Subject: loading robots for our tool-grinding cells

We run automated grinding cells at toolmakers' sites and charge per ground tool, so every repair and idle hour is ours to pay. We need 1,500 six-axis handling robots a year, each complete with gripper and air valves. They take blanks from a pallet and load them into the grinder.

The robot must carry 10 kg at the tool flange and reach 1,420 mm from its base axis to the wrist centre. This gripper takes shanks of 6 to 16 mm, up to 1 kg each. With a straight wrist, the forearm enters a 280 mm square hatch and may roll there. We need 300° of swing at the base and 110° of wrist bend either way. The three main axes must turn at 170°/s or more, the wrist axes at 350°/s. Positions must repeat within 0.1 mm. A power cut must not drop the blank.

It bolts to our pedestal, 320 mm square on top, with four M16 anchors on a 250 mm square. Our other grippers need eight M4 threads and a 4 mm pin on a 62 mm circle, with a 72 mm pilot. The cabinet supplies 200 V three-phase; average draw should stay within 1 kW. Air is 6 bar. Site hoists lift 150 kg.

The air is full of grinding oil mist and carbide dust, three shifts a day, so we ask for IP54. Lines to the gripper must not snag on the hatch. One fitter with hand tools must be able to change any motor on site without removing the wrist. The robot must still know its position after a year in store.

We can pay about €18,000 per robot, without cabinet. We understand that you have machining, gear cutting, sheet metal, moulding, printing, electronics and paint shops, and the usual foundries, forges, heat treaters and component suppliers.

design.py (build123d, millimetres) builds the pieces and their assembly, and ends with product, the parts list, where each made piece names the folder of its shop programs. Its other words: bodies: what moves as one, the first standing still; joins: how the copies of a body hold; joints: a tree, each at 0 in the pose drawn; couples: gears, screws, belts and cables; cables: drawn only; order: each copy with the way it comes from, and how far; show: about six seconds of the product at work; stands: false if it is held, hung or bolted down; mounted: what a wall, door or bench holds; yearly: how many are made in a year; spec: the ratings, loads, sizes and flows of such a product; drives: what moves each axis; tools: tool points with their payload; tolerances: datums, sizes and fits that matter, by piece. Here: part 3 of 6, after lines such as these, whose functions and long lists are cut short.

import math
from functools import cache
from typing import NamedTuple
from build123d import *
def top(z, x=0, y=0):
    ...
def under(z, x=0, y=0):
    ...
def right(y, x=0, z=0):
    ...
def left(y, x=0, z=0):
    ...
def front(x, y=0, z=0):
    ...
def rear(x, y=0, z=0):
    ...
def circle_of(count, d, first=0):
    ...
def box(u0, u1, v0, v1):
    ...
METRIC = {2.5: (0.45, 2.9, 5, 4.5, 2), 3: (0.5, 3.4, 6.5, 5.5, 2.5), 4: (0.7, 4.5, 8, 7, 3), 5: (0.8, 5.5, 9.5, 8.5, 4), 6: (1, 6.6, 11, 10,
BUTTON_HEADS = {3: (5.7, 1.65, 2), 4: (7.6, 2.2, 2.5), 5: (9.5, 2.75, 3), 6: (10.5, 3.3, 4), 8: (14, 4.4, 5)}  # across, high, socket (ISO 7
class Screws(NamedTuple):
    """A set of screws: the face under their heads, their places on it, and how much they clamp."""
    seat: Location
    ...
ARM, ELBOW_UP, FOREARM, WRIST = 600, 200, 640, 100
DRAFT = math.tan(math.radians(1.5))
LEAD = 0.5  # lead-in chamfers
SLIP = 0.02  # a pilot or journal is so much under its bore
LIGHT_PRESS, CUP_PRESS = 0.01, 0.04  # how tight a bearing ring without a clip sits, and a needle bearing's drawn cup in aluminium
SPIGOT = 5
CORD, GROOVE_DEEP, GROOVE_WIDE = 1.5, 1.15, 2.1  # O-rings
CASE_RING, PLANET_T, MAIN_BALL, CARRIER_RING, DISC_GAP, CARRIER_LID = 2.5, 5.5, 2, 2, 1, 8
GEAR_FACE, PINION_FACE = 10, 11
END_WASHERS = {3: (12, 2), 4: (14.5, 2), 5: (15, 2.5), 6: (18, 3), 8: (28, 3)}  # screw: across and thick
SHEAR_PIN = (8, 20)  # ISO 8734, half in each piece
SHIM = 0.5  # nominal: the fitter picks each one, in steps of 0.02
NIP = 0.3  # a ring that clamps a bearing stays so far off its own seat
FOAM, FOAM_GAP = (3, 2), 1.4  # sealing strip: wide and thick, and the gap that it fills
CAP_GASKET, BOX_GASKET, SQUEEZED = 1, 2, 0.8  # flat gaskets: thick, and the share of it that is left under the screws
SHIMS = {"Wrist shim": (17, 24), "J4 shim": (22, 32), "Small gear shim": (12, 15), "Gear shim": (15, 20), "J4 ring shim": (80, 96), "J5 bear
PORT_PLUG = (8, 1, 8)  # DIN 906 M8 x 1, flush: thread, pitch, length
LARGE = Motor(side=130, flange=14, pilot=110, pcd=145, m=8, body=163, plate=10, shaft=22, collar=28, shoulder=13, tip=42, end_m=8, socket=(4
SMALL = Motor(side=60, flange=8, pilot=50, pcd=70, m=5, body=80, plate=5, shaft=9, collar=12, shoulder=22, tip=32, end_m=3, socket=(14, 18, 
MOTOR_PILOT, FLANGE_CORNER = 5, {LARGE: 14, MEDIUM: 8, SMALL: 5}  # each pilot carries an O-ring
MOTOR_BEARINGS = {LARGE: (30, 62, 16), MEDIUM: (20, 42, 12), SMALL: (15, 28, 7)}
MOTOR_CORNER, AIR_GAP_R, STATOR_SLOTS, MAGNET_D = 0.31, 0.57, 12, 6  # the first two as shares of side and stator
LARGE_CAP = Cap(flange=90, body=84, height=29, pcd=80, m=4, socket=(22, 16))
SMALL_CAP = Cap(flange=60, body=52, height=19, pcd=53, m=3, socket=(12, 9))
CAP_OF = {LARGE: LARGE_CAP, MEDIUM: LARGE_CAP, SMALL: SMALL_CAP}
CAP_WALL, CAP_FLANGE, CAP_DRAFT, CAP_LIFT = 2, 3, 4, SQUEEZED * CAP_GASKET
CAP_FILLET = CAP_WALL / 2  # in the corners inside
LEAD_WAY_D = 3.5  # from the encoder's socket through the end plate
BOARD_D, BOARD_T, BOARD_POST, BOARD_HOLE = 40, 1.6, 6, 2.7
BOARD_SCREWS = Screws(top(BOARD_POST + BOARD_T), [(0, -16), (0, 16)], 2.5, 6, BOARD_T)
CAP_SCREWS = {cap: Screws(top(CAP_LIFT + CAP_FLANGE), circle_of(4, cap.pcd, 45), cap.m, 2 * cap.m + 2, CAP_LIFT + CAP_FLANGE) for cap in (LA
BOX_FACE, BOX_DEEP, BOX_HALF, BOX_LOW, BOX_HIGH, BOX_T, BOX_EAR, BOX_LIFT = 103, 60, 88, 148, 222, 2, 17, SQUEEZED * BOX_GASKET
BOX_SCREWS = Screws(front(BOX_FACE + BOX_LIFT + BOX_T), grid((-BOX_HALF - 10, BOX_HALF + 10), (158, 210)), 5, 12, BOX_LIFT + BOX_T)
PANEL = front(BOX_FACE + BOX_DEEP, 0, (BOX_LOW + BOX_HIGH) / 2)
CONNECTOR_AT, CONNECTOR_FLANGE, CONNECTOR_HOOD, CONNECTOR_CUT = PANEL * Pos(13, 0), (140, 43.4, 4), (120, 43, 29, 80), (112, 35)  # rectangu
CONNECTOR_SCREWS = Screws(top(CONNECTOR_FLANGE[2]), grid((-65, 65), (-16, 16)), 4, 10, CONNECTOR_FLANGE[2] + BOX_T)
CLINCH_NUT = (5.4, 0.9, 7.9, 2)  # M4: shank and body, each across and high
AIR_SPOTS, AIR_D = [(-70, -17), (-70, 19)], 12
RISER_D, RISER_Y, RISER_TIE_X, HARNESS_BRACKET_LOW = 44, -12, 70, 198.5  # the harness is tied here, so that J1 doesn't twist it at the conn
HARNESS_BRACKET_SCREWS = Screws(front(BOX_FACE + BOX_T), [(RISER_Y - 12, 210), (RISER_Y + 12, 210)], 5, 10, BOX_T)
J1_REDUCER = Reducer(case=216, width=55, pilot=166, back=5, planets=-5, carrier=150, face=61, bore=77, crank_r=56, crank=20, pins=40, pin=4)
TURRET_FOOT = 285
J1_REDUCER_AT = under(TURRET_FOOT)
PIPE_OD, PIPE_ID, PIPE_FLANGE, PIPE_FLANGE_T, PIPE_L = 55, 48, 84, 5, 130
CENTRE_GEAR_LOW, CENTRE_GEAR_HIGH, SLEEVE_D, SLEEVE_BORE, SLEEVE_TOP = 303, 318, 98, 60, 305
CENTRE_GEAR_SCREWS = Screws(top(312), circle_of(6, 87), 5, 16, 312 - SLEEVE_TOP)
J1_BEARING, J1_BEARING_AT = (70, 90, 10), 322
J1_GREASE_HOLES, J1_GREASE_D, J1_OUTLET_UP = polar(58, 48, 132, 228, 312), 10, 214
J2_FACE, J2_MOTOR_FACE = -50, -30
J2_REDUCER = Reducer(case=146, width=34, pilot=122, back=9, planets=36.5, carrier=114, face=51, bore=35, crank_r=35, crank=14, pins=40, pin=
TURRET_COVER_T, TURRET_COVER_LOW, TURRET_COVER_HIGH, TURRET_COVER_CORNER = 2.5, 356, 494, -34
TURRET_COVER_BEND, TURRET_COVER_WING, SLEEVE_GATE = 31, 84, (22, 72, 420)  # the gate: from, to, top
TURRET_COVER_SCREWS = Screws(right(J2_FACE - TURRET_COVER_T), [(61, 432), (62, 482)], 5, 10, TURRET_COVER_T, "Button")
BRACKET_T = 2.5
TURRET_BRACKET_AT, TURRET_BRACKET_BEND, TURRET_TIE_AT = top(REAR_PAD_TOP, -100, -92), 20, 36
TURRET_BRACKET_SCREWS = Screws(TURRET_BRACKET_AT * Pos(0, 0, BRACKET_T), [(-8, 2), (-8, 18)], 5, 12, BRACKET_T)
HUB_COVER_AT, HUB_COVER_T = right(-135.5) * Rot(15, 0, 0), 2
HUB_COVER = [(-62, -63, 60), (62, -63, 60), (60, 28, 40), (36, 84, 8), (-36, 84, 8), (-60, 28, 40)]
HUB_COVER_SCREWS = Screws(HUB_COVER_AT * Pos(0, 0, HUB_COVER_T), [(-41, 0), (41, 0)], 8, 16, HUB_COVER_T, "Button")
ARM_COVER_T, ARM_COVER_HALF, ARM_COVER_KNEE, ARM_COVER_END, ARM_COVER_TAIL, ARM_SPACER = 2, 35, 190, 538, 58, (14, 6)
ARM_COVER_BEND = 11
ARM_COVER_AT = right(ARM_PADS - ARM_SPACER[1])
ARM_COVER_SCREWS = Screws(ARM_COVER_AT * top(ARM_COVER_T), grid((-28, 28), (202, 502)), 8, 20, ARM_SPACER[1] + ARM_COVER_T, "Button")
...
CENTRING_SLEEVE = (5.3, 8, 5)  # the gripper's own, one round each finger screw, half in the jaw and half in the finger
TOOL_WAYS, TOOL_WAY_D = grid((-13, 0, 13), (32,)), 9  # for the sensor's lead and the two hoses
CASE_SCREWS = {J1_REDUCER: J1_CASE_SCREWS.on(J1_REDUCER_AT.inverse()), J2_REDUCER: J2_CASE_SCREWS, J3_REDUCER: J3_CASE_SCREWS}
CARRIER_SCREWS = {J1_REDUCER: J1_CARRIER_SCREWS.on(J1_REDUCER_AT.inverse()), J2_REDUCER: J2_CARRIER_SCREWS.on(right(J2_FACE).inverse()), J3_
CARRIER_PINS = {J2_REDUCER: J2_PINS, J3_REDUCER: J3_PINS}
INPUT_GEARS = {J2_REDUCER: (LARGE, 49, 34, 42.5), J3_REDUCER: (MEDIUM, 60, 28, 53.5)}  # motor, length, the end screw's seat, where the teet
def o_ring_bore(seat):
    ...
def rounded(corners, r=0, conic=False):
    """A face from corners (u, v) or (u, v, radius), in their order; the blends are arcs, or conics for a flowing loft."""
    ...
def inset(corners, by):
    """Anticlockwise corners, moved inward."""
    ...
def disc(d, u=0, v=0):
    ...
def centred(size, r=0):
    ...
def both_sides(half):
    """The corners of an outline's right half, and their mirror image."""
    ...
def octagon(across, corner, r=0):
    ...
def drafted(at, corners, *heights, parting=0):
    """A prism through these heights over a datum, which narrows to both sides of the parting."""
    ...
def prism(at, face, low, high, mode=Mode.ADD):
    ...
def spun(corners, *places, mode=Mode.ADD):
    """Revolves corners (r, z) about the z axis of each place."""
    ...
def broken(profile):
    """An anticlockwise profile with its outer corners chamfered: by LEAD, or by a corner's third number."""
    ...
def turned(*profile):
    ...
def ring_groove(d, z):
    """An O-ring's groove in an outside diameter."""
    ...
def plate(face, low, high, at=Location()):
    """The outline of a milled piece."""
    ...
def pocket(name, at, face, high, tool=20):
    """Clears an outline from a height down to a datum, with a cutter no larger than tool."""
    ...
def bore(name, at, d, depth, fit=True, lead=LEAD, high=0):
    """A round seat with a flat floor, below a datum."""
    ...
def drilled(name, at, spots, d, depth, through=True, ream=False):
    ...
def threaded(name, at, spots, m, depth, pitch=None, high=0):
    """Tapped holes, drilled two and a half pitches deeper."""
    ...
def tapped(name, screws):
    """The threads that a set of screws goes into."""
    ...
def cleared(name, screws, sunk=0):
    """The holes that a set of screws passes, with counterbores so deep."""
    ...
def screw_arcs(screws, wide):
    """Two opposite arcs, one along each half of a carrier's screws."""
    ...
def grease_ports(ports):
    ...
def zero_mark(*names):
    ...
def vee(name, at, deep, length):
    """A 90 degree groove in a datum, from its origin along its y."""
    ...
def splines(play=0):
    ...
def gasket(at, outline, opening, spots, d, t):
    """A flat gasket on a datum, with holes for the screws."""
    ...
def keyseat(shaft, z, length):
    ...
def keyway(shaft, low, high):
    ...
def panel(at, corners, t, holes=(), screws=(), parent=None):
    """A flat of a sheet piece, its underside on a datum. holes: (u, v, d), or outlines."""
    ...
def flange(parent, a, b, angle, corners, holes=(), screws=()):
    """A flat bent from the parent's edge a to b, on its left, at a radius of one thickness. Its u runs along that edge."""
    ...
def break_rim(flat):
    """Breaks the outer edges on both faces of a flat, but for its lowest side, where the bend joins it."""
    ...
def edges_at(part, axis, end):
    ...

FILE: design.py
def make_coupling():
    with BuildPart() as sleeve:
        turned(*box(SMALL.shaft / 2, COUPLING_D / 2, 0, COUPLING_L))
        keyway(SMALL.shaft, 0, COUPLING_L)
        threaded("set screws", rear(-COUPLING_D / 2), [(0, -z) for z in COUPLING_SEATS], SET_SCREW[0], (COUPLING_D - SMALL.shaft) / 2 + 1.5)
    return sleeve.part


def make_drive_shaft():
    r, land, end = SHAFT_BEARING[0] / 2 - SLIP / 4, DRIVE_SHAFT_D / 2, SMALL.shaft / 2 - SLIP / 4
    tip = FRONT_GEARS + PINION_FACE - 0.5
    with BuildPart() as shaft:
        turned((0, SHAFT_BREAK), (end, SHAFT_BREAK), (end, SHAFT_NECK), (land, SHAFT_NECK, 1), (land, DRIVE_BEARING_AT, 0.3),
               (r, DRIVE_BEARING_AT), (r, FRONT_GEARS - 0.5), (end, FRONT_GEARS - 0.5), (end, tip, 0.3), (0, tip))
        threaded("end screw", top(tip), [(0, 0)], SMALL.end_m, 3 * SMALL.end_m)
        keyseat(SMALL.shaft, COUPLING_AT + COUPLING_SEATS[1], SMALL.key)
        keyseat(SMALL.shaft, FRONT_GEARS + GEAR_FACE / 2, SMALL.key)
    return shaft.part

def make_seal_ring():
    """It clamps the bearing's split outer ring through a shim that is picked 0.05 thicker than the gap."""
    face, step = NOSE_INNER + SEAL_RING_T, J5_BEARING_AT + J5_BEARING[2] + SHIM
    with BuildPart() as ring:
        turned((J5_SEAL[1] / 2, step), (J5_BEARING[1] / 2, step), (J5_BEARING[1] / 2, NOSE_INNER), (SEAL_RING_D / 2, NOSE_INNER), (SEAL_RING_D / 2, face), (J5_SEAL[1] / 2, face))
        cleared("screws", SEAL_RING_SCREWS, SEAL_RING_T - SEAL_RING_SCREWS.grip)
        zero_mark("seal ring")
    return ring.part


def make_wrist_hub():
    seat, journal, land = CROSS_BEARING[1] / 2 - LIGHT_PRESS / 2, J5_BEARING[0] / 2 - SLIP / 2, J5_SEAL[0] / 2 - SLIP / 2
    (outer, inner), width = CROSS_BEARINGS_AT, CROSS_BEARING[2]
    shoulder, back, spigot, rim = J5_BEARING_AT + J5_BEARING[2], HUB_FACE - HUB_FLANGE_T, MITRE_ROOM_D / 2 - SLIP, HUB_FACE + HUB_SPIGOT[1]
    with BuildPart() as hub:
        turned((seat, outer), (journal, outer), (journal, shoulder), (land, shoulder), (land, back), (HUB_D / 2, back), (HUB_D / 2, HUB_FACE), (spigot, HUB_FACE), (spigot, rim), (HUB_SPIGOT[0] / 2, rim), (HUB_SPIGOT[0] / 2, inner + width),
               (seat, inner + width), (seat, inner), (seat - 2.5, inner), (seat - 2.5, outer + width), (seat, outer + width))
        tapped("ring gear screws", J5_RING_SCREWS)
        cleared("body screws", HUB_SCREWS, HUB_FLANGE_T - HUB_SCREWS.grip)
        drilled("dowel", top(HUB_FACE), [HUB_DOWEL], DOWEL[0], HUB_FLANGE_T, ream=True)
        zero_mark("hub")
    return hub.part


def make_wrist_cover():
    face, spigot = NOSE_OUTER - NOSE_COVER_T, NOSE_ROOM_D / 2 - SLIP
    with BuildPart() as cover:
        turned((0, face), (NOSE_R, face, 1.5), (NOSE_R, NOSE_OUTER), (spigot, NOSE_OUTER), (spigot, NOSE_OUTER + SPIGOT), (0, NOSE_OUTER + SPIGOT))
        bore("recess", top(NOSE_OUTER + SPIGOT), NOSE_ROOM_D - 8, SPIGOT, fit=False)
        ring_groove(NOSE_ROOM_D, NOSE_OUTER + SPIGOT / 2)
        pocket("flats", under(NOSE_OUTER + 0.5), disc(2 * NOSE_R + 36).cut(rounded(circle_of(8, NOSE_COVER_FLATS / math.cos(math.pi / 8)))).face(), NOSE_COVER_T + 1, tool=10)
        cleared("screws", NOSE_COVER_SCREWS, NOSE_COVER_T - NOSE_COVER_SCREWS.grip)
        threaded("oil plugs", NOSE_PLUGS.seat, NOSE_PLUGS.spots, NOSE_PLUGS.m, NOSE_COVER_T + 2.2)
        threaded("sight glass", SIGHT_GLASS_AT, [(0, 0)], SIGHT_GLASS[0], NOSE_COVER_T + 3.2, SIGHT_GLASS[1])
    return cover.part


def make_tool_flange():
    spigot, pilot, (collar, step) = J6_SPIGOT[0] / 2 - SLIP / 2, J6_INNER_D / 2 - SLIP, FLANGE_COLLAR
    with BuildPart() as ring:
        turned((SWIVEL_WAY_D / 2, FLANGE_REAR - J6_SPIGOT[1]), (spigot, FLANGE_REAR - J6_SPIGOT[1]), (spigot, FLANGE_REAR), (collar / 2, FLANGE_REAR), (collar / 2, step), (pilot, step), (pilot, WRIST), (SWIVEL_WAY_D / 2, WRIST))
        bore("swivel", top(WRIST), SWIVEL[1] + 2 * SWIVEL_PLAY, SWIVEL[2] + SWIVEL_PLAY, fit=False, lead=0.3)
        cleared("bearing screws", FLANGE_SCREWS, WRIST - FLANGE_SCREWS.seat.position.Z)
        threaded("tool screws", top(WRIST), ADAPTER_SCREWS.spots, ADAPTER_SCREWS.m, WRIST - FLANGE_REAR + 1.6)
        drilled("pin hole", top(WRIST), [FLANGE_DOWEL], DOWEL[0], 6, through=False, ream=True)
        zero_mark("flange")
    return ring.part


# ---------------------------------------------------------------- Milled pieces
def make_pinion_housing():
    low, shoulder = GEARBOX_FOOT - HOUSING_T, J4_BEARINGS_AT[1] + J4_SHAFT_BEARING[2]
    with BuildPart() as housing:
        plate(rounded(HOUSING), BOSS_END, GEARBOX_FOOT)
        pocket("motor face", under(low, J4_DRIVE_X, J4_OFFSET), rounded(box(-70, 70, -70, 105)).cut(rounded(HOUSING_BOSS)).face(), low - BOSS_END)
        bore("bearings", J4_SHAFT_AT * under(BOSS_END), J4_SHAFT_BEARING[1], shoulder - BOSS_END)
        drilled("shaft way", J4_SHAFT_AT * top(GEARBOX_FOOT), [(0, 0)], 24, GEARBOX_FOOT - shoulder)
        bore("motor pilot", J4_MOTOR_AT, SMALL.pilot, MOTOR_PILOT + 0.5)
        bore("pinion way", J4_MOTOR_AT * top(-MOTOR_PILOT - 0.5), 2 * J4_PINION.tip_r + 2, HOUSING_T - MOTOR_PILOT, fit=False, lead=0)
        tapped("motor screws", J4_MOTOR_SCREWS)
        cleared("housing screws", HOUSING_SCREWS)
        drilled("dowels", top(GEARBOX_FOOT), HOUSING_DOWELS, DOWEL[0], 8, through=False, ream=True)
        tapped("cap screws", BEARING_CAP_SCREWS.on(J4_SHAFT_AT))
        tapped("cover screws", J4_COVER_SCREWS)
        grease_ports(HOUSING_PORTS)
    return housing.part


def make_bearing_cap():
    end = J4_BEARINGS_AT[0] - SHIM
    with BuildPart() as cap:
        plate(rounded(HOUSING_BOSS), BOSS_END - BEARING_CAP_T, end)
        pocket("spigot", top(BOSS_END), rounded(box(-45, 45, -38, 38)).cut(disc(J4_SHAFT_BEARING[1] - 0.1)).face(), end - BOSS_END, tool=12)
        bore("room for the end screw", top(end), 24, end - BOSS_END + 3.5, fit=False)
        cleared("screws", BEARING_CAP_SCREWS)
    return cap.part


def make_motor_plate():
    """Carries the J6 motor and the wheel shaft, and is the grease case of their two gears; z runs along the forearm."""
    on_plate, floor = front(0).inverse(), GEAR_CASE_FACE - GEAR_CASE_DEEP
    with BuildPart() as case:
        plate(rounded(MOTOR_PLATE), J6_MOTOR_X, GEAR_CASE_FACE)
        bore("wheel room", top(GEAR_CASE_FACE, *DRIVE_SHAFT), GEAR_ROOMS[0], GEAR_CASE_DEEP)
        bore("pinion room", top(GEAR_CASE_FACE, *J6_MOTOR), GEAR_ROOMS[1], GEAR_CASE_DEEP, fit=False, lead=0)
        bore("pinion way", top(floor, *J6_MOTOR), 2 * WRIST_PINION.tip_r + 1, floor - J6_MOTOR_X - MOTOR_PILOT, fit=False, lead=0)
        bore("tail bearing", top(floor, *DRIVE_SHAFT), TAIL_BEARING[1], floor - TAIL_AT + 0.5)
        bore("room for the end screw", top(TAIL_AT - 0.5, *DRIVE_SHAFT), 17, 6.5, fit=False, lead=0)
        tapped("cover screws", GEAR_COVER_SCREWS)
        bore("motor pilot", under(J6_MOTOR_X, *J6_MOTOR), SMALL.pilot, MOTOR_PILOT + 0.5)
        tapped("motor screws", J6_MOTOR_SCREWS.on(on_plate))
        cleared("ledge screws", MOTOR_PLATE_SCREWS.on(on_plate))
        drilled("ledge dowels", on_plate * MOTOR_PLATE_SCREWS.seat, LEDGE_DOWELS, LEDGE_DOWEL[0], LEDGE_FOOT, ream=True)
        grease_ports(GEAR_CASE_PORTS)
    return case.part


def make_gear_cover():
    """Closes that case; its spigot centres the wheel shaft's front bearing and seal."""
    end, face, shoulder = COVER_BEARING_AT, GEAR_CASE_FACE + GEAR_COVER_T, WHEEL_COLLAR[0] + NIP
    with BuildPart() as cover:
        plate(rounded(GEAR_COVER), end, COVER_BOSS_END)
        pocket("spigot", under(GEAR_CASE_FACE, *DRIVE_SHAFT), rounded(box(-44, 44, -55, 36)).cut(disc(GEAR_ROOMS[0] - 2 * SLIP)).face(), GEAR_CASE_FACE - end, tool=12)
        bore("bearing", under(end, *DRIVE_SHAFT), TAIL_BEARING[1], shoulder - end)
        bore("room for the pinion", under(end, *J6_MOTOR), GEAR_ROOMS[1], GEAR_CASE_FACE - end, fit=False, lead=0)
        bore("room for the end screw", under(GEAR_CASE_FACE, *J6_MOTOR), END_WASHERS[SMALL.end_m][0] + 2, 3.5, fit=False, lead=0)
        pocket("boss", top(face, *DRIVE_SHAFT), rounded(box(-44, 44, -36, 55)).cut(disc(COVER_BOSS)).face(), COVER_BOSS_END - face, tool=12)
        bore("seal", top(COVER_BOSS_END, *DRIVE_SHAFT), *CASE_SEAL[1:])
        drilled("shaft way", top(COVER_BOSS_END - CASE_SEAL[2]), [DRIVE_SHAFT], 17, COVER_BOSS_END - CASE_SEAL[2] - shoulder)
        cleared("screws", GEAR_COVER_SCREWS, GEAR_COVER_T - GEAR_COVER_SCREWS.grip)
    return cover.part


def make_tool_adapter():
    face = ADAPTER_REAR + ADAPTER_T
    with BuildPart() as adapter:
        plate(rounded(centred([side - TRAY_PLAY for side in TRAY], 4)), ADAPTER_REAR, face)
        bore("flange pilot", under(ADAPTER_REAR), J6_INNER_D, ADAPTER_SINK)
        bore("passage", top(face), SWIVEL_WAY_D, ADAPTER_T, fit=False)
        cleared("flange screws", ADAPTER_SCREWS, face - ADAPTER_SCREWS.seat.position.Z)
        drilled("pin hole", top(face), [FLANGE_DOWEL], DOWEL[0], face - WRIST + 1, ream=True)
        for screws, pins in zip(TRAY_SCREWS, TRAY_PINS):
            tapped("tray screws", screws)
            drilled("tray screws", pins.seat * top(-pins.grip), pins.spots, SHOULDER[0], SHOULDER[1] - pins.grip + 0.5, through=False, ream=True)
            tapped("tray screws", pins)
    return adapter.part


def make_upper_plate():
    with BuildPart() as upper:
        plate(rounded(centred(UPPER_PLATE, 3)), TRAY_END, TRAY_END + TOOL_PLATE_T)
        drilled("hose ways", top(TRAY_END + TOOL_PLATE_T), TOOL_WAYS, TOOL_WAY_D, TOOL_PLATE_T)
        cleared("tray screws", UPPER_PLATE_SCREWS._replace(grip=TOOL_PLATE_T))
        drilled("post screws", top(TRAY_END + TOOL_PLATE_T), POST_SPOTS, METRIC[POST_UPPER_SCREWS.m][1], TOOL_PLATE_T)
        drilled("dowels", top(TRAY_END + TOOL_PLATE_T), TOOL_DOWELS, TOOL_DOWEL[0], TOOL_PLATE_T, ream=True)
    return upper.part


def make_post():
    start = TRAY_END + TOOL_PLATE_T
    with BuildPart() as post:
        plate(rounded(centred(POST, 1)), start, POST_END)
        for datum in (front, rear):
            side = datum(POST_WEB / 2 if datum is front else -POST_WEB / 2, 0, (start + POST_END) / 2)
            pocket("side", side, rounded(centred((POST[1] - 2 * POST_CORNER, 2 * (POST_END - start)))), (POST[0] - POST_WEB) / 2, tool=16)
        tapped("upper screws", POST_UPPER_SCREWS)
        tapped("lower screws", POST_LOWER_SCREWS)
        for end in (under(start), top(POST_END)):
            drilled("dowels", end, TOOL_DOWELS, TOOL_DOWEL[0], 11, through=False, ream=True)
    return post.part


def make_lower_plate():
    with BuildPart() as lower:
        plate(rounded(centred(LOWER_PLATE, 3)), POST_END, GRIPPER_AT)
        cleared("post screws", POST_LOWER_SCREWS, TOOL_PLATE_T - POST_LOWER_SCREWS.grip)
        cleared("gripper screws", GRIPPER_SCREWS)
        drilled("dowels", top(GRIPPER_AT), TOOL_DOWELS, TOOL_DOWEL[0], TOOL_PLATE_T, ream=True)
    return lower.part


def sleeve_seats(datum, more=0):
    for spot in FINGER_SCREWS.spots:
        bore("sleeve seat", datum(JAW_FACE, *spot), CENTRING_SLEEVE[1], CENTRING_SLEEVE[2] / 2 + more, lead=0.3)


@cache
def make_finger():
    back, heel, sole = FINGER_GAP + FINGER_THICK, JAW_GAP + JAW[1], JAW_FACE + FINGER_FOOT
    tip, neck = FINGER_GAP + FINGER_TIP[0], FINGER_END - FINGER_TIP[1]
    with BuildPart() as finger:
        plate(rounded([(FINGER_GAP, JAW_FACE), (heel, JAW_FACE, 1), (heel, sole, 1), (back, sole, 5.2), (back, neck - FINGER_TAPER, 20), (tip, neck, 20), (tip, FINGER_END, 2), (FINGER_GAP, FINGER_END)]),
              -FINGER_WIDE / 2, FINGER_WIDE / 2, front(0))
        vee("seat for the blank", right(FINGER_GAP, 0, FINGER_END) * Rot(0, 0, 180), *VEE)
        sleeve_seats(under, 0.2)
        cleared("screws", FINGER_SCREWS)
    return finger.part


# ---------------------------------------------------------------- Sheet pieces
def tie_slots(u, v, across=False):
    span, wide, thick = TIE
    slots = [box(side * span / 2 - thick, side * span / 2 + thick, -wide / 2 - 0.6, wide / 2 + 0.6) for side in (-1, 1)]
    return [[(u + b, v + a) if across else (u + a, v + b) for a, b in corners] for corners in slots]


def make_connector_box():
    """Its sides close over its top and bottom, and the four seams are filled with seam sealer before it is coated."""
    t, deep = BOX_T, BOX_DEEP - BOX_LIFT
    wide, high = BOX_HALF - 2 * t, (BOX_HIGH - BOX_LOW) / 2 - 2 * t
    aside = (PANEL.inverse() * CONNECTOR_AT).position.X
    socket = [[(u + aside, v, r) for u, v, r in centred(CONNECTOR_CUT, 2)], *((u + aside, v, CLINCH_NUT[0]) for u, v in CONNECTOR_SCREWS.spots)]
    with BuildPart() as hood:
        face = panel(PANEL * Pos(0, 0, -t), box(-wide, wide, -high, high), t, [*socket, *((*s, AIR_D + 0.3) for s in AIR_SPOTS)])
        for s in (-1, 1):
            flange(face, (-s * (wide - 1), s * high), (s * (wide - 1), s * high), -90, box(-0.4 - t, 2 * wide - 1.6 + t, 0, deep - 2 * t))
        for s in (-1, 1):
            start, end = -1 - 2 * t, 2 * high - 1 + 2 * t
            side = flange(face, (s * wide, s * (high - 1)), (s * wide, -s * (high - 1)), -90, box(start, end, 0, deep - 4 * t))
            ears = BOX_SCREWS._replace(spots=[spot for spot in BOX_SCREWS.spots if spot[0] * s > 0])
            flange(side, (start, deep - 4 * t), (end, deep - 4 * t), 90, BOX_EAR - t, screws=[ears])
    return hood.part


def make_box_gasket():
    with BuildPart() as frame:
        gasket(front(BOX_FACE), [(*c, 2) for c in box(-BOX_HALF - BOX_EAR, BOX_HALF + BOX_EAR, BOX_LOW - 3, BOX_HIGH + 1)],
               [(*c, 3) for c in box(5 - BOX_HALF, BOX_HALF - 5, BOX_LOW + 5, BOX_HIGH - 3.5)], BOX_SCREWS.spots, METRIC[BOX_SCREWS.m][1], BOX_GASKET)
    return frame.part


@cache
def make_cap_gasket(cap):
    across, inside = cap.body - 2 * CAP_WALL, cap.pcd - 2 * cap.m - 2
    with BuildPart() as frame:
        gasket(top(0), octagon(cap.flange, (MOTOR_CORNER - 0.015) * cap.flange, 4), octagon(across, across - inside / math.sqrt(2), 3), CAP_SCREWS[cap].spots, cap.m + 0.2, CAP_GASKET)
    return frame.part


def make_harness_bracket():
    near, far, low, tie = RISER_Y - RISER_D / 2, RISER_Y + RISER_D / 2, HARNESS_BRACKET_LOW, BOX_FACE - BOX_T - RISER_TIE_X
    with BuildPart() as bracket:
        foot = panel(front(BOX_FACE), [(near, low), (far, low), (far, 217, 3), (near, 217, 3)], BOX_T, screws=[HARNESS_BRACKET_SCREWS])
        flange(foot, (far, low), (near, low), -90, [(0, 0), (RISER_D, 0), (RISER_D, tie + 10, 6), (0, tie + 10, 6)], tie_slots(RISER_D / 2, tie))
    return bracket.part


def make_turret_cover():
    t, low, high, corner = TURRET_COVER_T, TURRET_COVER_LOW, TURRET_COVER_HIGH, TURRET_COVER_CORNER
    near, far, lintel = SLEEVE_GATE
    tall = high - 1 - low
    with BuildPart() as cover:
        side = panel(right(J2_FACE), [(corner, low), (50, low, 4), (50, 416, 4), (71, 422, 4), (71, high, 4), (corner, high)], t, screws=[TURRET_COVER_SCREWS])
        flange(side, (corner, low), (corner, high - 1), -TURRET_COVER_BEND,
               [(0, 0), (tall, 0), (tall, TURRET_COVER_WING - 22), (tall - 55, TURRET_COVER_WING, 5), (0, TURRET_COVER_WING, 2), (0, far, 2), (lintel - low, far, 8), (lintel - low, near, 8), (0, near, 2)])
        flange(side, (corner + 2, high), (40, high), -90, [(0, 0), (38 - corner, 0), (38 - corner, 70, 4), (0, 70, 4)])
    return cover.part


def make_turret_bracket():
    with BuildPart() as bracket:
        foot = panel(TURRET_BRACKET_AT, [(-18, -20, 4), (6, -20), (6, 26), (-18, 26, 4)], BRACKET_T, screws=[TURRET_BRACKET_SCREWS])
        flange(foot, (6, 26), (6, -20), TURRET_BRACKET_BEND, [(0, 0), (46, 0), (46, 60, 4), (0, 60, 4)], tie_slots(30, TURRET_TIE_AT, across=True))
    return bracket.part


def make_hub_cover():
    with BuildPart() as cover:
        panel(HUB_COVER_AT, HUB_COVER, HUB_COVER_T, screws=[HUB_COVER_SCREWS])
    return cover.part


def make_arm_cover():
    half = ARM_COVER_HALF
    with BuildPart() as cover:
        strip = panel(ARM_COVER_AT, [(-half, ARM_COVER_KNEE), (half, ARM_COVER_KNEE), (half, ARM_COVER_END, 6), (-half, ARM_COVER_END, 6)], ARM_COVER_T,
                      [hole for z in (*ARM_TIES, SPARE_TIE) for hole in tie_slots(0, z)], [ARM_COVER_SCREWS])
        tail = flange(strip, (half, ARM_COVER_KNEE), (-half, ARM_COVER_KNEE), -ARM_COVER_BEND, [(0, 0), (2 * half, 0), (2 * half - 5, ARM_COVER_TAIL, 6), (5, ARM_COVER_TAIL, 6)], [hole for v in TAIL_TIES for hole in tie_slots(half, v)])
        break_rim(strip)
        break_rim(tail)
    return cover.part


def make_elbow_bracket():
    a, b = ELBOW_TONGUE
    with BuildPart() as bracket:
        foot = panel(right(WEB_FACE), [(94, 43, 6), a, b, (136, 90, 6), (110, 88, 6)], BRACKET_T, screws=[ELBOW_BRACKET_SCREWS])
        tongue = flange(foot, b, a, 90, ELBOW_BRACKET_WIDE, tie_slots(math.dist(a, b) / 2, ELBOW_TIE_AT, across=True))
        flange(tongue, (0, 3), (0, ELBOW_BRACKET_WIDE), *ELBOW_LIP)
    return bracket.part


def make_j4_motor_cover():
    t, (near, far), high = J4_COVER_T, J4_COVER_SIDES, GEARBOX_FOOT - HOUSING_T
    y0, y1, z0, z1 = near + t, far - t, J4_COVER_LOW + 2 * t, high - 2 * t
    with BuildPart() as cover:
        face = panel(front(J4_COVER_FRONT), box(y0, y1, z0, z1), t)
        flange(face, (-12, z1), (64, z1), 90, 13, screws=[J4_COVER_SCREWS])
        flange(face, (y1 - 1, z0), (y0 + 1, z0), -90, J4_COVER_DEEP)
        flange(face, (y0, z0 + 1), (y0, z1 - 6), -90, J4_COVER_DEEP)
        flange(face, (y1, z1 - 6), (y1, z0 + 1), -90, J4_COVER_DEEP)
    return cover.part


def make_valve_bracket():
    edge, rise = VALVE_BACK - VALVE_T, MANIFOLD[2][1] - VALVE_PAD - 2 * VALVE_T
    with BuildPart() as bracket:
        foot = panel(top(VALVE_PAD), [(-26, -75, 5), (25, -75, 5), (25, edge), (-26, edge)], VALVE_T, screws=[VALVE_BRACKET_SCREWS])
        flange(foot, (-26, edge), (25, edge), 90, [(0, 0), (51, 0), (51, 8), (38, 21), (38, rise, 4), (-42, rise, 4), (-42, 12, 4), (0, 8)], screws=[MANIFOLD_SCREWS])
    return bracket.part


def make_tray():
    t = TRAY_T
    with BuildPart() as tray:
        u, v = TRAY[0] / 2 - t, TRAY[1] / 2 - t
        round_dowel, (slot_u, slot_v) = TOOL_DOWELS
        dowel_slot = [(slot_u + x, slot_v + y, r) for x, y, r in centred(TRAY_SLOT, TRAY_SLOT[0] / 2)]
        floor = panel(top(TRAY_END - t), box(-u, u, -v, v), t, [dowel_slot], screws=[POST_UPPER_SCREWS])
        for k, a, b in ((0, (u, v - 1), (u, 1 - v)), (2, (-u, 1 - v), (-u, v - 1)), (1, (1 - u, v), (u - 1, v)), (3, (u - 1, -v), (1 - u, -v))):
            lap = 1 + 2 * t if k % 2 else 0.4 + t  # the long sides close over the short ones
            flange(floor, a, b, -90, box(-lap, math.dist(a, b) + lap, 0, TRAY_END - 2 * t - ADAPTER_REAR), screws=[TRAY_SCREWS[k]])
        drilled("hose ways", top(TRAY_END), TOOL_WAYS, TOOL_WAY_D, t)
        drilled("plate screws", top(TRAY_END), UPPER_PLATE_SCREWS.spots, METRIC[UPPER_PLATE_SCREWS.m][1], t)
        drilled("dowel", top(TRAY_END), [round_dowel], TOOL_DOWEL[0], t, ream=True)
        for pins in TRAY_PINS:
            drilled("fitted screws", pins.seat, pins.spots, SHOULDER[0], t, ream=True)
    return tray.part


# ---------------------------------------------------------------- Moulded pieces and the encoder board
def cone(d, low, high, draft=CAP_DRAFT):
    """The corners of a cone that narrows upward from d at low."""
    return [(0, low), (d / 2, low), (d / 2 - (high - low) * math.tan(math.radians(draft)), high), (0, high)]


def scallops(cap, more, low):
    """Room for the heads of a cap's screws."""
    spun(cone(METRIC[cap.m][3] + 1.2 + 2 * more, low, cap.height + 1, -1), *(Pos(*spot) for spot in CAP_SCREWS[cap].spots), mode=Mode.SUBTRACT)


def cap_body(cap):
    with BuildPart() as body:
        spun([(*corner, 2 * (k == 2)) for k, corner in enumerate(cone(cap.body, 0, cap.height))])
        scallops(cap, 0, CAP_FLANGE)
        add(drafted(top(0), octagon(cap.flange, MOTOR_CORNER * cap.flange, 4), 0, CAP_FLANGE))
    return body.part


def encoder_cap(cap):
    with BuildPart() as room:
        spun(cone(cap.body - 2 * CAP_WALL, -1, cap.height - CAP_WALL))
        scallops(cap, CAP_WALL, -2)
        fillet([edge for edge in room.edges(Select.NEW) if edge.bounding_box().size.Z > CAP_WALL], CAP_FILLET + 0.5)
        fillet(edges_at(room, Axis.Z, -1), CAP_FILLET)
    with BuildPart() as shell:
        add(cap_body(cap))
        add(room.part, mode=Mode.SUBTRACT)
        cleared("screws", CAP_SCREWS[cap].on(top(-CAP_LIFT)))
    return shell.part


@cache
def make_large_cap():
    return encoder_cap(LARGE_CAP)


@cache
def make_small_cap():
    return encoder_cap(SMALL_CAP)


def hood_section(less):
    past = less / 3
    return both_sides([(FORE_HALF - FOAM_GAP - 1.41 * less + past, -past), (FORE_FLAT - 0.41 * less, FORE_SPLIT - FORE_SIDE - FOAM_GAP - less, 6 - less)])


def above_rim(edges):
    return [edge for edge in edges if edge.center().Z > 0]


def hood(less):
    """The forearm cover as a solid, so much inside its skin. Its rim lies on z = 0 and x runs along the forearm."""
    deep, x0, x1, r = FORE_SPLIT - FORE_SIDE, FOREARM_REAR, FORE_WALL_AT - FOAM_GAP, 4.8 + 0.8 * less
    with BuildPart() as closed_end:
        prism(front(x0 - 5), rounded(hood_section(less)), 0, x1 - x0 + 5 + less / 3)
        split(bisect_by=Plane((x0 + less, 0, 0), z_dir=(1, 0, -DRAFT)))
        if less:
            fillet(above_rim(edges_at(closed_end, Axis.X, 0)), FORE_COVER_FILLET)
    with BuildPart() as body:
        prism(front(x0 - 5), rounded(hood_section(less)), 0, x1 - x0 + 5 + less / 3)
        for x, v in FORE_COVER_SCREWS.spots:
            add(drafted(top(0, x, v) * Rot(0, 0, 0 if v > 0 else 180), [(-r, -r, 0.8 * r), (r, -r, 0.8 * r), (r, 20, 2), (-r, 20, 2)], FORE_COVER_WALL - 2 * less, deep, parting=deep), mode=Mode.SUBTRACT)
            if less:
                fillet(above_rim(body.edges(Select.NEW)), FORE_COVER_FILLET)
        add(closed_end.part, mode=Mode.INTERSECT)
        if not less:
            panel_edge = [(*corner, 6) for corner in FORE_PANEL]
            prism(top(deep - FOAM_GAP), rounded(panel_edge).cut(rounded(inset(panel_edge, SEAM[0]))).face(), -SEAM[1], 1, Mode.SUBTRACT)
    return body.part

def make_forearm_cover():
    """Its rim and its open end press the sealing strip."""
    screws = FORE_COVER_SCREWS.on(FORE_COVER_AT.inverse())
    with BuildPart() as cover:
        add(hood(0))
        add(hood(FORE_COVER_WALL), mode=Mode.SUBTRACT)
        spun(cone(FORE_COVER_FOOT, 0, FOAM_GAP), *(under(0, *spot) for spot in screws.spots))
        cleared("screws", screws)
    return cover.part


def make_cover_strip():
    """One length of sealing strip, stuck on the forearm's rim and up over its front wall."""
    (wide, thick), half = FOAM, FORE_HALF - FOAM_GAP
    with BuildPart() as strip:
        prism(top(-FOAM_GAP), rounded(box(FOREARM_REAR, FORE_WALL_AT, -half, half)).cut(rounded(box(FOREARM_REAR + wide, FORE_WALL_AT + 1, wide - half, half - wide))).face(), 0, thick)
        prism(front(FORE_WALL_AT), rounded(hood_section(0)).cut(rounded(hood_section(wide))).face(), -thick, 0)
    return strip.part


@cache
def make_encoder_board():
    with BuildPart() as board:
        with BuildSketch():
            Circle(BOARD_D / 2)
            with Locations(*BOARD_SCREWS.spots):
                Circle(BOARD_HOLE / 2, mode=Mode.SUBTRACT)
        extrude(amount=BOARD_T)
    return board.part


# ---------------------------------------------------------------- Bought: servo motors
def motor_inside(motor):
    """The stator's radius, its two ends, the length of its winding heads, and where the brake begins."""
    heads = 0.07 * motor.body
    return 0.43 * motor.side, MOTOR_BEARINGS[motor][2] + 4 + heads, 0.62 * motor.body, heads, 0.71 * motor.body


def pilot_ring(d, z):
    spun(box(d / 2 - GROOVE_DEEP, d / 2 + 0.1, z - GROOVE_WIDE / 2, z + GROOVE_WIDE / 2), mode=Mode.SUBTRACT)


def power_plug(motor):
    """The tip of the motor's power plug. On the small motor, which has little room round it, it is angled aside."""
    wide, long, out = motor.socket
    return left(wide / 2 + 6, motor.side / 2 + out / 2, motor.socket_at + long / 6) if motor is SMALL else front(motor.side / 2 + out, 0, motor.socket_at - long / 6)


def encoder_plug(motor):
    """The tip of the encoder's plug, from the end plate's face. Its socket stands on that plate, or hangs on its edge."""
    cap = CAP_OF[motor]
    wide, high = cap.socket
    return left(wide / 2 + 6, motor.side / 2 + high / 2, -high / 2) if motor is SMALL else front(cap.flange / 2 + 0.8 * high, 0, high / 2 if motor is LARGE else -high / 2)


@cache
def make_motor_frame(motor, front_screws=False):
    r, (bore_d, outside, width), (wide, long, out) = motor_inside(motor)[0], MOTOR_BEARINGS[motor], motor.socket
    screws = circle_of(4, motor.pcd, 45)
    with BuildPart() as frame:
        prism(top(0), rounded(octagon(motor.side, FLANGE_CORNER[motor])), 0, motor.flange)
        prism(top(0), rounded(octagon(motor.side, MOTOR_CORNER * motor.side, 3)), motor.flange, motor.body)
        spun(broken(box(0, motor.pilot / 2 - SLIP, -MOTOR_PILOT, 1)))
        prism(front(0, 0, motor.socket_at), rounded(centred((wide, long), wide / 8)), r, motor.side / 2 + (out if motor is SMALL else out / 2))  # terminal box with the power and brake plugs
        prism(power_plug(motor), disc(out - 1 if motor is SMALL else 0.7 * wide), -out, 0)
        if motor is not SMALL:
            prism(front(0, 0, motor.socket_at + long / 3), disc(0.3 * wide), r, motor.side / 2 + 0.8 * out)
        spun([(0, -9), (motor.collar / 2 + 0.3, -9), (motor.collar / 2 + 0.3, 0), (bore_d / 2 + 3, 0), (bore_d / 2 + 3, 1), (outside / 2, 1), (outside / 2, width + 2), (r, width + 2), (r, motor.body), (0, motor.body)], mode=Mode.SUBTRACT)
        drilled("screws", top(motor.flange), J5_MOTOR_SCREWS.spots if front_screws else screws, METRIC[motor.m][1], motor.flange)
        if front_screws:
            tapped("front screws", J5_FRONT_SCREWS.on(J5_MOTOR_AT.inverse()))
        pilot_ring(motor.pilot, -MOTOR_PILOT / 2)
    return frame.part


@cache
def make_stator(motor):
    r, low, high, _, _ = motor_inside(motor)
    with BuildPart() as stator:
        with BuildSketch(Plane.XY.offset(low)):
            Circle(r)
            Circle(AIR_GAP_R * r, mode=Mode.SUBTRACT)
            with PolarLocations(0.76 * r, STATOR_SLOTS):
                Circle(0.13 * r, mode=Mode.SUBTRACT)
        extrude(amount=high - low)
    return stator.part


@cache
def make_winding(motor):
    r, low, high, heads, _ = motor_inside(motor)
    with BuildPart() as winding:
        for start in (low - heads, high):
            spun([(*corner, heads / 4 * (corner[1] not in (low, high))) for corner in box(0.6 * r, 0.92 * r, start, start + heads)])
        with BuildSketch(Plane.XY.offset(low)):
            with PolarLocations(0.76 * r, STATOR_SLOTS):
                Circle(0.125 * r)
        extrude(amount=high - low)
    return winding.part


@cache
def make_brake(motor):
    r, _, _, _, low = motor_inside(motor)
    (bore_d, outside, width), end, gap = MOTOR_BEARINGS[motor], motor.body, 0.04 * motor.body
    with BuildPart() as brake:
        spun([(bore_d / 2 + 3, low), (r, low), (r, end), (outside / 2, end), (outside / 2, end - width), (bore_d / 2 + 3, end - width), (bore_d / 2 + 3, low + 2 * gap), (0.85 * r, low + 2 * gap), (0.85 * r, low + gap), (bore_d / 2 + 3, low + gap)])
    return brake.part


@cache
def make_motor_bearing(motor):
    bore_d, outside, width = MOTOR_BEARINGS[motor]
    with BuildPart() as bearing:
        spun(broken(box(bore_d / 2 + 0.03, outside / 2, 0, width)))
    return bearing.part


def lead_way(motor):
    """Where the encoder's lead enters the end plate inside the cap, and where it meets the socket."""
    cap = CAP_OF[motor]
    return cap.body / 2 - CAP_WALL - LEAD_WAY_D / 2 - 0.25, cap.flange / 2 + 3


@cache
def make_end_plate(motor):
    """Its outer face, which takes the encoder, lies on z = 0."""
    inside, outside = lead_way(motor)
    with BuildPart() as end:
        prism(top(0), rounded(octagon(motor.side, MOTOR_CORNER * motor.side, 3)), -motor.plate, 0)
        spun(box(0, 3, 0, BOARD_POST), *(Pos(*s) for s in BOARD_SCREWS.spots))
        drilled("shaft", top(0), [(0, 0)], MAGNET_D + 2, motor.plate)
        prism(front(0, 0, -motor.plate / 2), disc(LEAD_WAY_D - 0.5), inside, outside, Mode.SUBTRACT)
        drilled("lead way", top(0), [(inside, 0), (outside, 0)][:1 + (motor is LARGE)], LEAD_WAY_D, 0.8 * motor.plate, through=False)
        tapped("board screws", BOARD_SCREWS)
        tapped("cap screws", CAP_SCREWS[CAP_OF[motor]])
    return end.part


@cache
def make_encoder_socket(motor):
    cap, tip = CAP_OF[motor], encoder_plug(motor)
    (wide, high), inner = cap.socket, cap.flange / 2 + 0.5 * (motor is LARGE)
    with BuildPart() as socket:
        prism(front(inner, 0, tip.position.Z), rounded(centred((wide, high))), 0, high if motor is SMALL else 5)
        prism(tip, disc(high - 1), -9, 0)
    return socket.part


@cache
def make_rotor(motor):
    r, low, high, _, brake = motor_inside(motor)
    (bore_d, _, width), end, gap = MOTOR_BEARINGS[motor], motor.body, 0.04 * motor.body
    shaft, journal, core, tip = motor.shaft / 2 - SLIP / 4, bore_d / 2, AIR_GAP_R * r - 0.5, end + motor.plate + 3
    with BuildPart() as rotor:
        spun([(0, -motor.tip), (shaft - LEAD, -motor.tip), (shaft, LEAD - motor.tip), (shaft, -motor.shoulder), (motor.collar / 2, -motor.shoulder), (motor.collar / 2, 1), (journal, 1), (journal, width + 1.05), (journal + 2, width + 1.05),
              (journal + 2, low), (core, low), (core, high), (journal + 2, high), (journal + 2, brake + gap + 0.2), (0.8 * r, brake + gap + 0.2), (0.8 * r, brake + 2 * gap - 0.2), (journal + 2, brake + 2 * gap - 0.2),
              (journal + 2, end - width - 0.05), (journal, end - width - 0.05), (journal, end - 0.5), (MAGNET_D / 2, end - 0.5), (MAGNET_D / 2, tip), (0, tip)])
        threaded("end screw", under(-motor.tip), [(0, 0)], motor.end_m, 3 * motor.end_m)
        keyseat(motor.shaft, -(motor.shoulder + motor.tip) / 2, motor.key)
    return rotor.part


# ---------------------------------------------------------------- Bought: cycloidal reducers
def disc_room(reducer):
    return 0.3 * reducer.width, 0.72 * reducer.width


def carrier_rear(reducer):
    return 1 - reducer.back if reducer.planets > 0 else reducer.planets + PLANET_T + 0.5


def main_bearings(reducer, r):
    """The corners of a wall at radius r, upward, with the two ball rows as ridges."""
    return [corner for z in (0.16 * reducer.width, 0.86 * reducer.width) for corner in ((r, z - MAIN_BALL), (r + MAIN_BALL, z), (r, z + MAIN_BALL))]


def posts(reducer, more=0):
    """The carrier's two posts, which its screws pass."""
    screws = CARRIER_SCREWS[reducer]
    return screw_arcs(screws, screws.m + 5 + 2 * more)


def make_reducer_case(reducer):
    r, (low, high), screws = reducer.carrier / 2 + 0.25, disc_room(reducer), CASE_SCREWS[reducer]
    pilot, outer = reducer.pilot / 2 - SLIP, reducer.case / 2
    with BuildPart() as case:
        spun([(r, -reducer.back), (pilot - LEAD, -reducer.back), (pilot, LEAD - reducer.back), (pilot, 0), (outer - 1, 0), (outer, 1), (outer, reducer.width - 1), (outer - 1, reducer.width), (r, reducer.width), *main_bearings(reducer, r)[::-1]])
        with BuildSketch(Plane.XY.offset(low + 0.3)):  # the ring pins
            with PolarLocations(r, reducer.pins):
                Circle(reducer.pin / 2)
        extrude(amount=high - low - 0.6)
        pilot_ring(reducer.pilot, -CASE_RING)
        zero_mark(reducer)
        if reducer is J1_REDUCER:
            tapped("turret screws", screws)
        else:
            cleared("screws", screws, reducer.width - screws.grip)
    return case.part


def make_reducer_carrier(reducer):
    r, (low, high), screws = reducer.carrier / 2 - SLIP, disc_room(reducer), CARRIER_SCREWS[reducer]
    start, closed, cranks = carrier_rear(reducer), reducer is J2_REDUCER, [Pos(side * reducer.crank_r, 0) for side in (-1, 1)]
    with BuildPart() as carrier:
        spun([(0, start), (r, start), *main_bearings(reducer, r), (r, reducer.face - LEAD), (r - LEAD, reducer.face), (0, reducer.face)])
        prism(top(0), disc(reducer.case), low, high, Mode.SUBTRACT)
        extrude(posts(reducer).moved(top(low)), high - low, dir=(0, 0, 1))
        prism(top(0), disc(reducer.bore), start, reducer.face - CARRIER_LID * closed, Mode.SUBTRACT)
        spun(box(0, reducer.crank / 2, start, max(reducer.width, reducer.planets)), *cranks, mode=Mode.SUBTRACT)
        if closed:  # its planets lie at the far end from the motor, under a lid with the grease outlet
            spun(box(0, reducer.crank_r - reducer.bore / 2 + 1, reducer.planets - 0.5, reducer.face - CARRIER_LID), *cranks, mode=Mode.SUBTRACT)
            threaded("grease outlet", top(reducer.face), [(0, 0)], PORT_PLUG[0], CARRIER_LID + 2, PORT_PLUG[1])
        pilot_ring(reducer.carrier, reducer.face - CARRIER_RING)
        if reducer is J1_REDUCER:
            cleared("screws", screws, screws.seat.position.Z)
            spun(main_bearings(reducer, reducer.bore / 2)[:3], mode=Mode.SUBTRACT)
            outlet, *inlets = [(x, -y) for x, y in J1_GREASE_HOLES]
            drilled("grease inlets", top(low), inlets, J1_GREASE_D, low - start)
            drilled("grease outlet", top(reducer.face), [outlet], J1_GREASE_D, reducer.face - high)
        else:
            tapped("screws", screws)
            drilled("shear pins", top(reducer.face), CARRIER_PINS[reducer], SHEAR_PIN[0], SHEAR_PIN[1] / 2 + 1, through=False, ream=True)
    return carrier.part


@cache
def make_cycloid_disc(reducer):
    (low, high), tip = disc_room(reducer), (reducer.carrier - reducer.pin) / 2
    with BuildPart() as wheel:
        with BuildSketch():
            Circle(tip)
            with PolarLocations(tip + 0.4 * reducer.pin, reducer.pins - 1):
                Circle(0.75 * reducer.pin, mode=Mode.SUBTRACT)
            Circle(reducer.bore / 2 + 1, mode=Mode.SUBTRACT)
            with PolarLocations(reducer.crank_r, 2):
                Circle(0.65 * reducer.crank, mode=Mode.SUBTRACT)
            add(posts(reducer, 0.7), mode=Mode.SUBTRACT)
            if reducer is J1_REDUCER:
                with Locations(*J1_GREASE_HOLES):
                    Circle(J1_GREASE_D / 2, mode=Mode.SUBTRACT)
        extrude(amount=(high - low) / 2 - DISC_GAP / 2)
    return wheel.part


@cache
def make_crank(reducer):
    (low, high), r, planet = disc_room(reducer), reducer.crank / 2, reducer.crank_r - reducer.bore / 2 - 0.1
    with BuildPart() as crank:
        spun(box(0, r, min(carrier_rear(reducer), reducer.planets), max(reducer.width, reducer.planets)))
        spun(box(0, 1.3 * r, low, high))
        spun(box(0, planet, reducer.planets, reducer.planets + PLANET_T))
    return crank.part


def make_input_sleeve():
    r, end = J1_REDUCER.bore / 2 - 0.1, TURRET_FOOT - SLEEVE_TOP
    with BuildPart() as sleeve:
        spun([(SLEEVE_BORE / 2, end), (SLEEVE_D / 2 - SLIP, end), (SLEEVE_D / 2 - SLIP, end + 8), (r, end + 8), *main_bearings(J1_REDUCER, r)[:3], (r, J1_REDUCER.width), (SLEEVE_BORE / 2, J1_REDUCER.width)])
        tapped("gear screws", CENTRE_GEAR_SCREWS.on(J1_REDUCER_AT.inverse()))
    return sleeve.part


def make_input_gear(reducer):
    motor, length, seat, gear = INPUT_GEARS[reducer]
    r, deep = reducer.bore / 2 - 0.1, motor.tip - motor.shoulder + 0.5
    with BuildPart() as pinion:
        spun(broken(box(0, r - 1, 0, length)))
        spun(broken(box(0, r, gear, gear + PLANET_T + 1)))
        bore("shaft", under(0), motor.shaft, deep)
        keyway(motor.shaft, 0, deep)
        cleared("end screw", Screws(top(seat), [(0, 0)], motor.end_m, 0, seat - deep), length - seat)
    return pinion.part


# ---------------------------------------------------------------- Bought: matched hypoid and mitre sets
def make_j4_hypoid_pinion():
    r, stem, collar, start = J4_SHAFT_BEARING[0] / 2 - SLIP / 4, J4_NEEDLES[0] / 2 - SLIP / 4, J4_WHEEL_LOW + GEAR_FACE, J4_BEARINGS_AT[0] + 0.5
    heel, toe = (ELBOW_UP - math.sqrt(radius ** 2 - J4_OFFSET ** 2) for radius in J4_RING_R[::-1])
    with BuildPart() as pinion:
        spun(broken([(0, start), (r, start), (r, collar), (stem, collar), (stem, heel - 8), (J4_HEAD_R - 0.5, heel - 4), (J4_HEAD_R, heel), (J4_HEAD_R, toe - 2), (J4_HEAD_R - 2, toe), (0, toe)]))
        threaded("end screw", under(start), [(0, 0)], 6, 18)
        keyseat(J4_SHAFT_BEARING[0], J4_WHEEL_LOW + GEAR_FACE / 2, GEAR_FACE)
    return pinion.part


def make_j4_ring_gear():
    """Its screws clamp the bearing's inner ring through the shim; it stays off the spindle's shoulder."""
    (toe, heel), face, web, journal = J4_RING_R, J4_DRIVE_X + J4_HEAD_R + MESH_GAP, J4_RING_SCREWS.seat.position.Z, J4_BEARING[0] / 2
    back, floor = J4_BEARING_AT - SHIM, SPINDLE_SHOULDER - NIP
    with BuildPart() as ring:
        spun(broken([(PIPE_OD / 2 + 0.5, web), (toe - 6, web), (toe, face), (heel, face), (heel, web + 4), (journal + 8, web + 8), (journal + 8, back), (journal, back), (journal, floor), (PIPE_OD / 2 + 0.5, floor)]))
        cleared("screws", J4_RING_SCREWS._replace(grip=floor - web))
    return ring.part


@cache
def make_wrist_hypoid_pinion():
    r, collar, toe, start = SHAFT_BEARING[0] / 2 - SLIP / 4, PINION_BEARINGS_AT[1] + SHAFT_BEARING[2] + SHIM, PINION_TOE, FRONT_GEARS + 0.5
    neck = WRIST_NEEDLES[0] / 2 - SLIP / 4
    with BuildPart() as pinion:
        spun(broken([(0, start), (r, start), (r, collar), (neck, collar, 0.2), (neck, PINION_NECK_END), (PINION_HEAD_R, PINION_NECK_END + PINION_TAPER), (PINION_HEAD_R, toe - 2), (r - 1.5, toe), (0, toe)]))
        threaded("end screw", under(start), [(0, 0)], 5, 15)
        keyseat(SHAFT_BEARING[0], FRONT_GEARS + GEAR_FACE / 2 + 0.5, SMALL.key)
    return pinion.part


def make_j5_ring_gear():
    """It is centred on the hub's journal and clamps the bearing's inner ring. Until the hub comes in, it rests in the housing's neck."""
    (toe, heel), face, web = J5_RING_R, J5_SHAFT[0] + PINION_HEAD_R + MESH_GAP, J5_RING_SCREWS.seat.position.Z
    journal, guide, floor = J5_BEARING[0] / 2, NOSE_NECK_D / 2 - 0.6, HUB_END - NIP
    with BuildPart() as ring:
        spun(broken([(13, web), (toe - 7, web), (toe - 4, face), (heel, face), (heel, NOSE_FLOOR - 0.7), (guide, NOSE_FLOOR - 0.7), (guide, J5_BEARING_AT - 1), (journal + 6, J5_BEARING_AT - 1), (journal + 6, J5_BEARING_AT),
                     (journal, J5_BEARING_AT), (journal, floor), (13, floor)]))
        cleared("screws", J5_RING_SCREWS)
    return ring.part


def make_j6_ring_gear():
    (toe, heel), face, back, r, seat = J6_RING_R, J6_SHAFT[0] - PINION_HEAD_R - MESH_GAP, NOSE_OUTER + 1, CROSS_BEARING[0] / 2, HUB_END - SHIM
    with BuildPart() as ring:
        spun(broken([(0, CROSS_END - 0.5), (r + 2, CROSS_END - 0.5), (r + 2, back), (heel, back), (heel, face), (toe, face), (toe - 1, face - 1), (r + 5, face - 1), (r + 5, seat - 1), (r + 2.5, seat - 1), (r + 2.5, seat), (0, seat)]))
        prism(top(0), splines(SLIP), back, seat, Mode.SUBTRACT)
    return ring.part


def make_mitre_pinion():
    (toe, heel), r, shoulder = MITRE, CROSS_BEARING[0] / 2 - SLIP / 4, CROSS_BEARINGS_AT[1] + CROSS_BEARING[2] + SHIM
    with BuildPart() as pinion:
        spun([(0, HUB_END - NIP), (r - LEAD, HUB_END - NIP), (r, HUB_END - NIP + LEAD), (r, shoulder), (r + 2.5, shoulder), (r + 2.5, shoulder + 0.5), (heel - 3, shoulder + 0.5), (heel - MESH_GAP, -heel), (toe - MESH_GAP, -toe), (toe - 4, -toe - 3), (0, -toe - 3)])
        prism(top(0), splines(), CROSS_END, HUB_END)
        threaded("end screw", under(CROSS_END), [(0, 0)], 6, 18)
    return pinion.part


def make_mitre_wheel():
    (toe, heel), r, spigot, tail, back = MITRE, PASSAGE_D / 2, J6_SPIGOT[0] / 2 - SLIP, J6_SEAL[0] / 2 - SLIP / 2, BODY_FRONT - SHIM
    with BuildPart() as wheel:
        spun([(r, BODY_REAR + 1), (tail - 1, BODY_REAR + 1), (tail, BODY_REAR + 2.5), (tail, toe - 2), (toe - 2, toe - 2), (toe - MESH_GAP, toe), (heel - MESH_GAP, heel), (MITRE_BACK_D / 2, heel + 3), (MITRE_BACK_D / 2, back),
              (spigot, back), (spigot, BODY_FRONT + J6_SPIGOT[1]), (r, BODY_FRONT + J6_SPIGOT[1])])
        tapped("flange screws", FLANGE_SCREWS)
    return wheel.part


def make_mitre_shim():
    with BuildPart() as shim:
        spun(box(J6_SPIGOT[0] / 2, MITRE_BACK_D / 2, BODY_FRONT - SHIM, BODY_FRONT))
        drilled("screws", top(BODY_FRONT), FLANGE_SCREWS.spots, METRIC[FLANGE_SCREWS.m][1], SHIM)
    return shim.part


# ---------------------------------------------------------------- Bought: bearings, seals and standard parts
@cache
def make_ball_bearing(size, inner):
    d, outside, width = size
    r = d / 2 + 0.16 * (outside - d)
    r += 0 if inner else 0.3
    wall = race(r, width, width / 5) if size == J1_BEARING else [(r, 0), (r, width)]  # J1's outer ring slides in its seat, and hangs on the balls
    with BuildPart() as ring:
        spun([(d / 2, 0), *wall, (d / 2, width)] if inner else [(outside / 2 - 0.3, 0), (outside / 2, 0.3), (outside / 2, width - 0.3), (outside / 2 - 0.3, width), *wall[::-1]])
    return ring.part


@cache
def make_needle_bearing(size):
    d, outside, width = size
    with BuildPart() as cup:
        spun([(d / 2 + 0.5, 0), (outside / 2 - LEAD, 0), (outside / 2, LEAD), (outside / 2, width - LEAD), (outside / 2 - LEAD, width), (d / 2 + 0.5, width), (d / 2 + 0.5, width - 1), (d / 2 + SLIP, width - 1), (d / 2 + SLIP, 1), (d / 2 + 0.5, 1)])
    return cup.part


def race(r, width, roller):
    """The corners of a race at radius r, upward, with the row of rollers as a ridge."""
    return [(r, 0), (r, width / 2 - roller), (r + roller, width / 2), (r, width / 2 + roller), (r, width)]


@cache
def make_roller_bearing(size, inner):
    d, outside, width = size
    r = (d + outside) / 4 - 0.35
    with BuildPart() as ring:
        if inner:
            spun([(d / 2, LEAD), (d / 2 + LEAD, 0), *race(r - 0.1, width, width / 4), (d / 2 + LEAD, width), (d / 2, width - LEAD)])
        else:
            spun([(outside / 2 - LEAD, 0), (outside / 2, LEAD), (outside / 2, width - LEAD), (outside / 2 - LEAD, width), *race(r + 0.1, width, width / 4)[::-1]])
    return ring.part


def make_j6_outer_ring():
    """A collar for its screws, and a barrel that is fluted for their heads."""
    r, outer, width, pilot, barrel = J6_INNER_D / 2 + 0.2, J6_BEARING[1] / 2, J6_BEARING[2], J6_PILOT_D / 2 - SLIP, FLANGE_COLLAR[0] / 2
    with BuildPart() as ring:
        spun([(r, -3), (pilot - LEAD, -3), (pilot, LEAD - 3), (pilot, 0), (outer, 0), (outer, J6_BEARING_FOOT - LEAD), (outer - LEAD, J6_BEARING_FOOT), (barrel, J6_BEARING_FOOT), (barrel, width - 1), (barrel - 1, width), *race(r, width, 3)[:0:-1]], top(BODY_FRONT))
        cleared("screws", J6_BEARING_SCREWS, width - J6_BEARING_SCREWS.grip)
        zero_mark("J6 bearing")
    return ring.part


def make_j6_inner_ring():
    r, width, (spigot, deep) = J6_INNER_D / 2, FLANGE_REAR - BODY_FRONT, J6_SPIGOT
    with BuildPart() as ring:
        spun([(spigot / 2, 0), *race(r, J6_BEARING[2], 3)[:-1], (r, width), (spigot / 2, width), (spigot / 2, width - deep - 0.2), (PASSAGE_D / 2, width - deep - 0.2), (PASSAGE_D / 2, deep + 0.2), (spigot / 2, deep + 0.2)], top(BODY_FRONT))
        drilled("screws", top(FLANGE_REAR), FLANGE_SCREWS.spots, METRIC[FLANGE_SCREWS.m][1], width)
    return ring.part


@cache
def make_shaft_seal(size):
    d, outside, width = size
    r, wall = d / 2, min(1.5, (outside - d) / 6)
    with BuildPart() as seal:
        spun([(r + 0.6, 0), (outside / 2, 0), (outside / 2, width), (outside / 2 - wall, width), (outside / 2 - wall, wall), (r + 1.35 * wall, wall), (r + 1.6 * wall, 0.8 * width), (r + 0.6, 0.8 * width), (r, 0.6 * width), (r + 0.6, 0.4 * width)])
    return seal.part


def make_end_cap():
    r, high = END_CAP[0] / 2, END_CAP[1]
    with BuildPart() as cap:
        spun([(0, 0), (0, -2), (r - 2, -2), (r - 2, -high), (r - LEAD, -high), (r, LEAD - high), (r, 0)])
    return cap.part


@cache
def make_o_ring(seat):
    with BuildPart() as ring:
        Torus(o_ring_bore(seat) / 2 + CORD / 2, CORD / 2)
    return ring.part


@cache
def make_screw(kind, m, length):
    _, _, _, head, socket = METRIC[m]
    head, high, socket = BUTTON_HEADS[m] if kind != "Cap" else (head, m, socket)
    crown = [(head / 2, 0.15 * high), (0.45 * head, 0.42 * high), (0.35 * head, 0.75 * high), (0.21 * head + 0.3, high)] if kind != "Cap" else [(head / 2, 0.9 * high), (0.45 * head, high)]
    shank = [(m / 2, -SHOULDER[1]), (SHOULDER[0] / 2 - SLIP / 4, -SHOULDER[1]), (SHOULDER[0] / 2 - SLIP / 4, 0)] if kind == "Fitted" else [(m / 2, 0)]
    with BuildPart() as screw:
        spun([(0, -length), (0.4 * m, -length), (m / 2, 0.1 * m - length), *shank, (head / 2, 0), *crown, (0, high)])
        with BuildSketch(Plane.XY.offset(high)):
            RegularPolygon(socket / 2, 6, major_radius=False)
        extrude(amount=-0.55 * high, mode=Mode.SUBTRACT)
    return screw.part


@cache
def make_set_screw():
    m, length = SET_SCREW
    with BuildPart() as screw:
        spun([(0, -length), (0.39 * m, -length), (m / 2, 0.12 * m - length), (m / 2, 0), (0, 0)])
        with BuildSketch():
            RegularPolygon(m / 4, 6, major_radius=False)
        extrude(amount=-0.39 * m, mode=Mode.SUBTRACT)
    return screw.part


@cache
def make_nut(m, across, high):
    with BuildPart() as nut:
        with BuildSketch():
            RegularPolygon(across / 2, 6, major_radius=False)
            Circle(m / 2, mode=Mode.SUBTRACT)
        extrude(amount=high)
    return nut.part


@cache
def make_clinch_nut():
    shank, deep, body, high = CLINCH_NUT
    with BuildPart() as nut:
        spun([(CONNECTOR_SCREWS.m / 2, -deep), (shank / 2, -deep), (shank / 2, 0), (body / 2, 0), (body / 2, high), (CONNECTOR_SCREWS.m / 2, high)])
    return nut.part


@cache
def make_washer(inside, outside, t):
    with BuildPart() as washer:
        spun(box(inside / 2, outside / 2, 0, t))
    return washer.part


def make_shim(name):
    return make_washer(*SHIMS[name], SHIM)
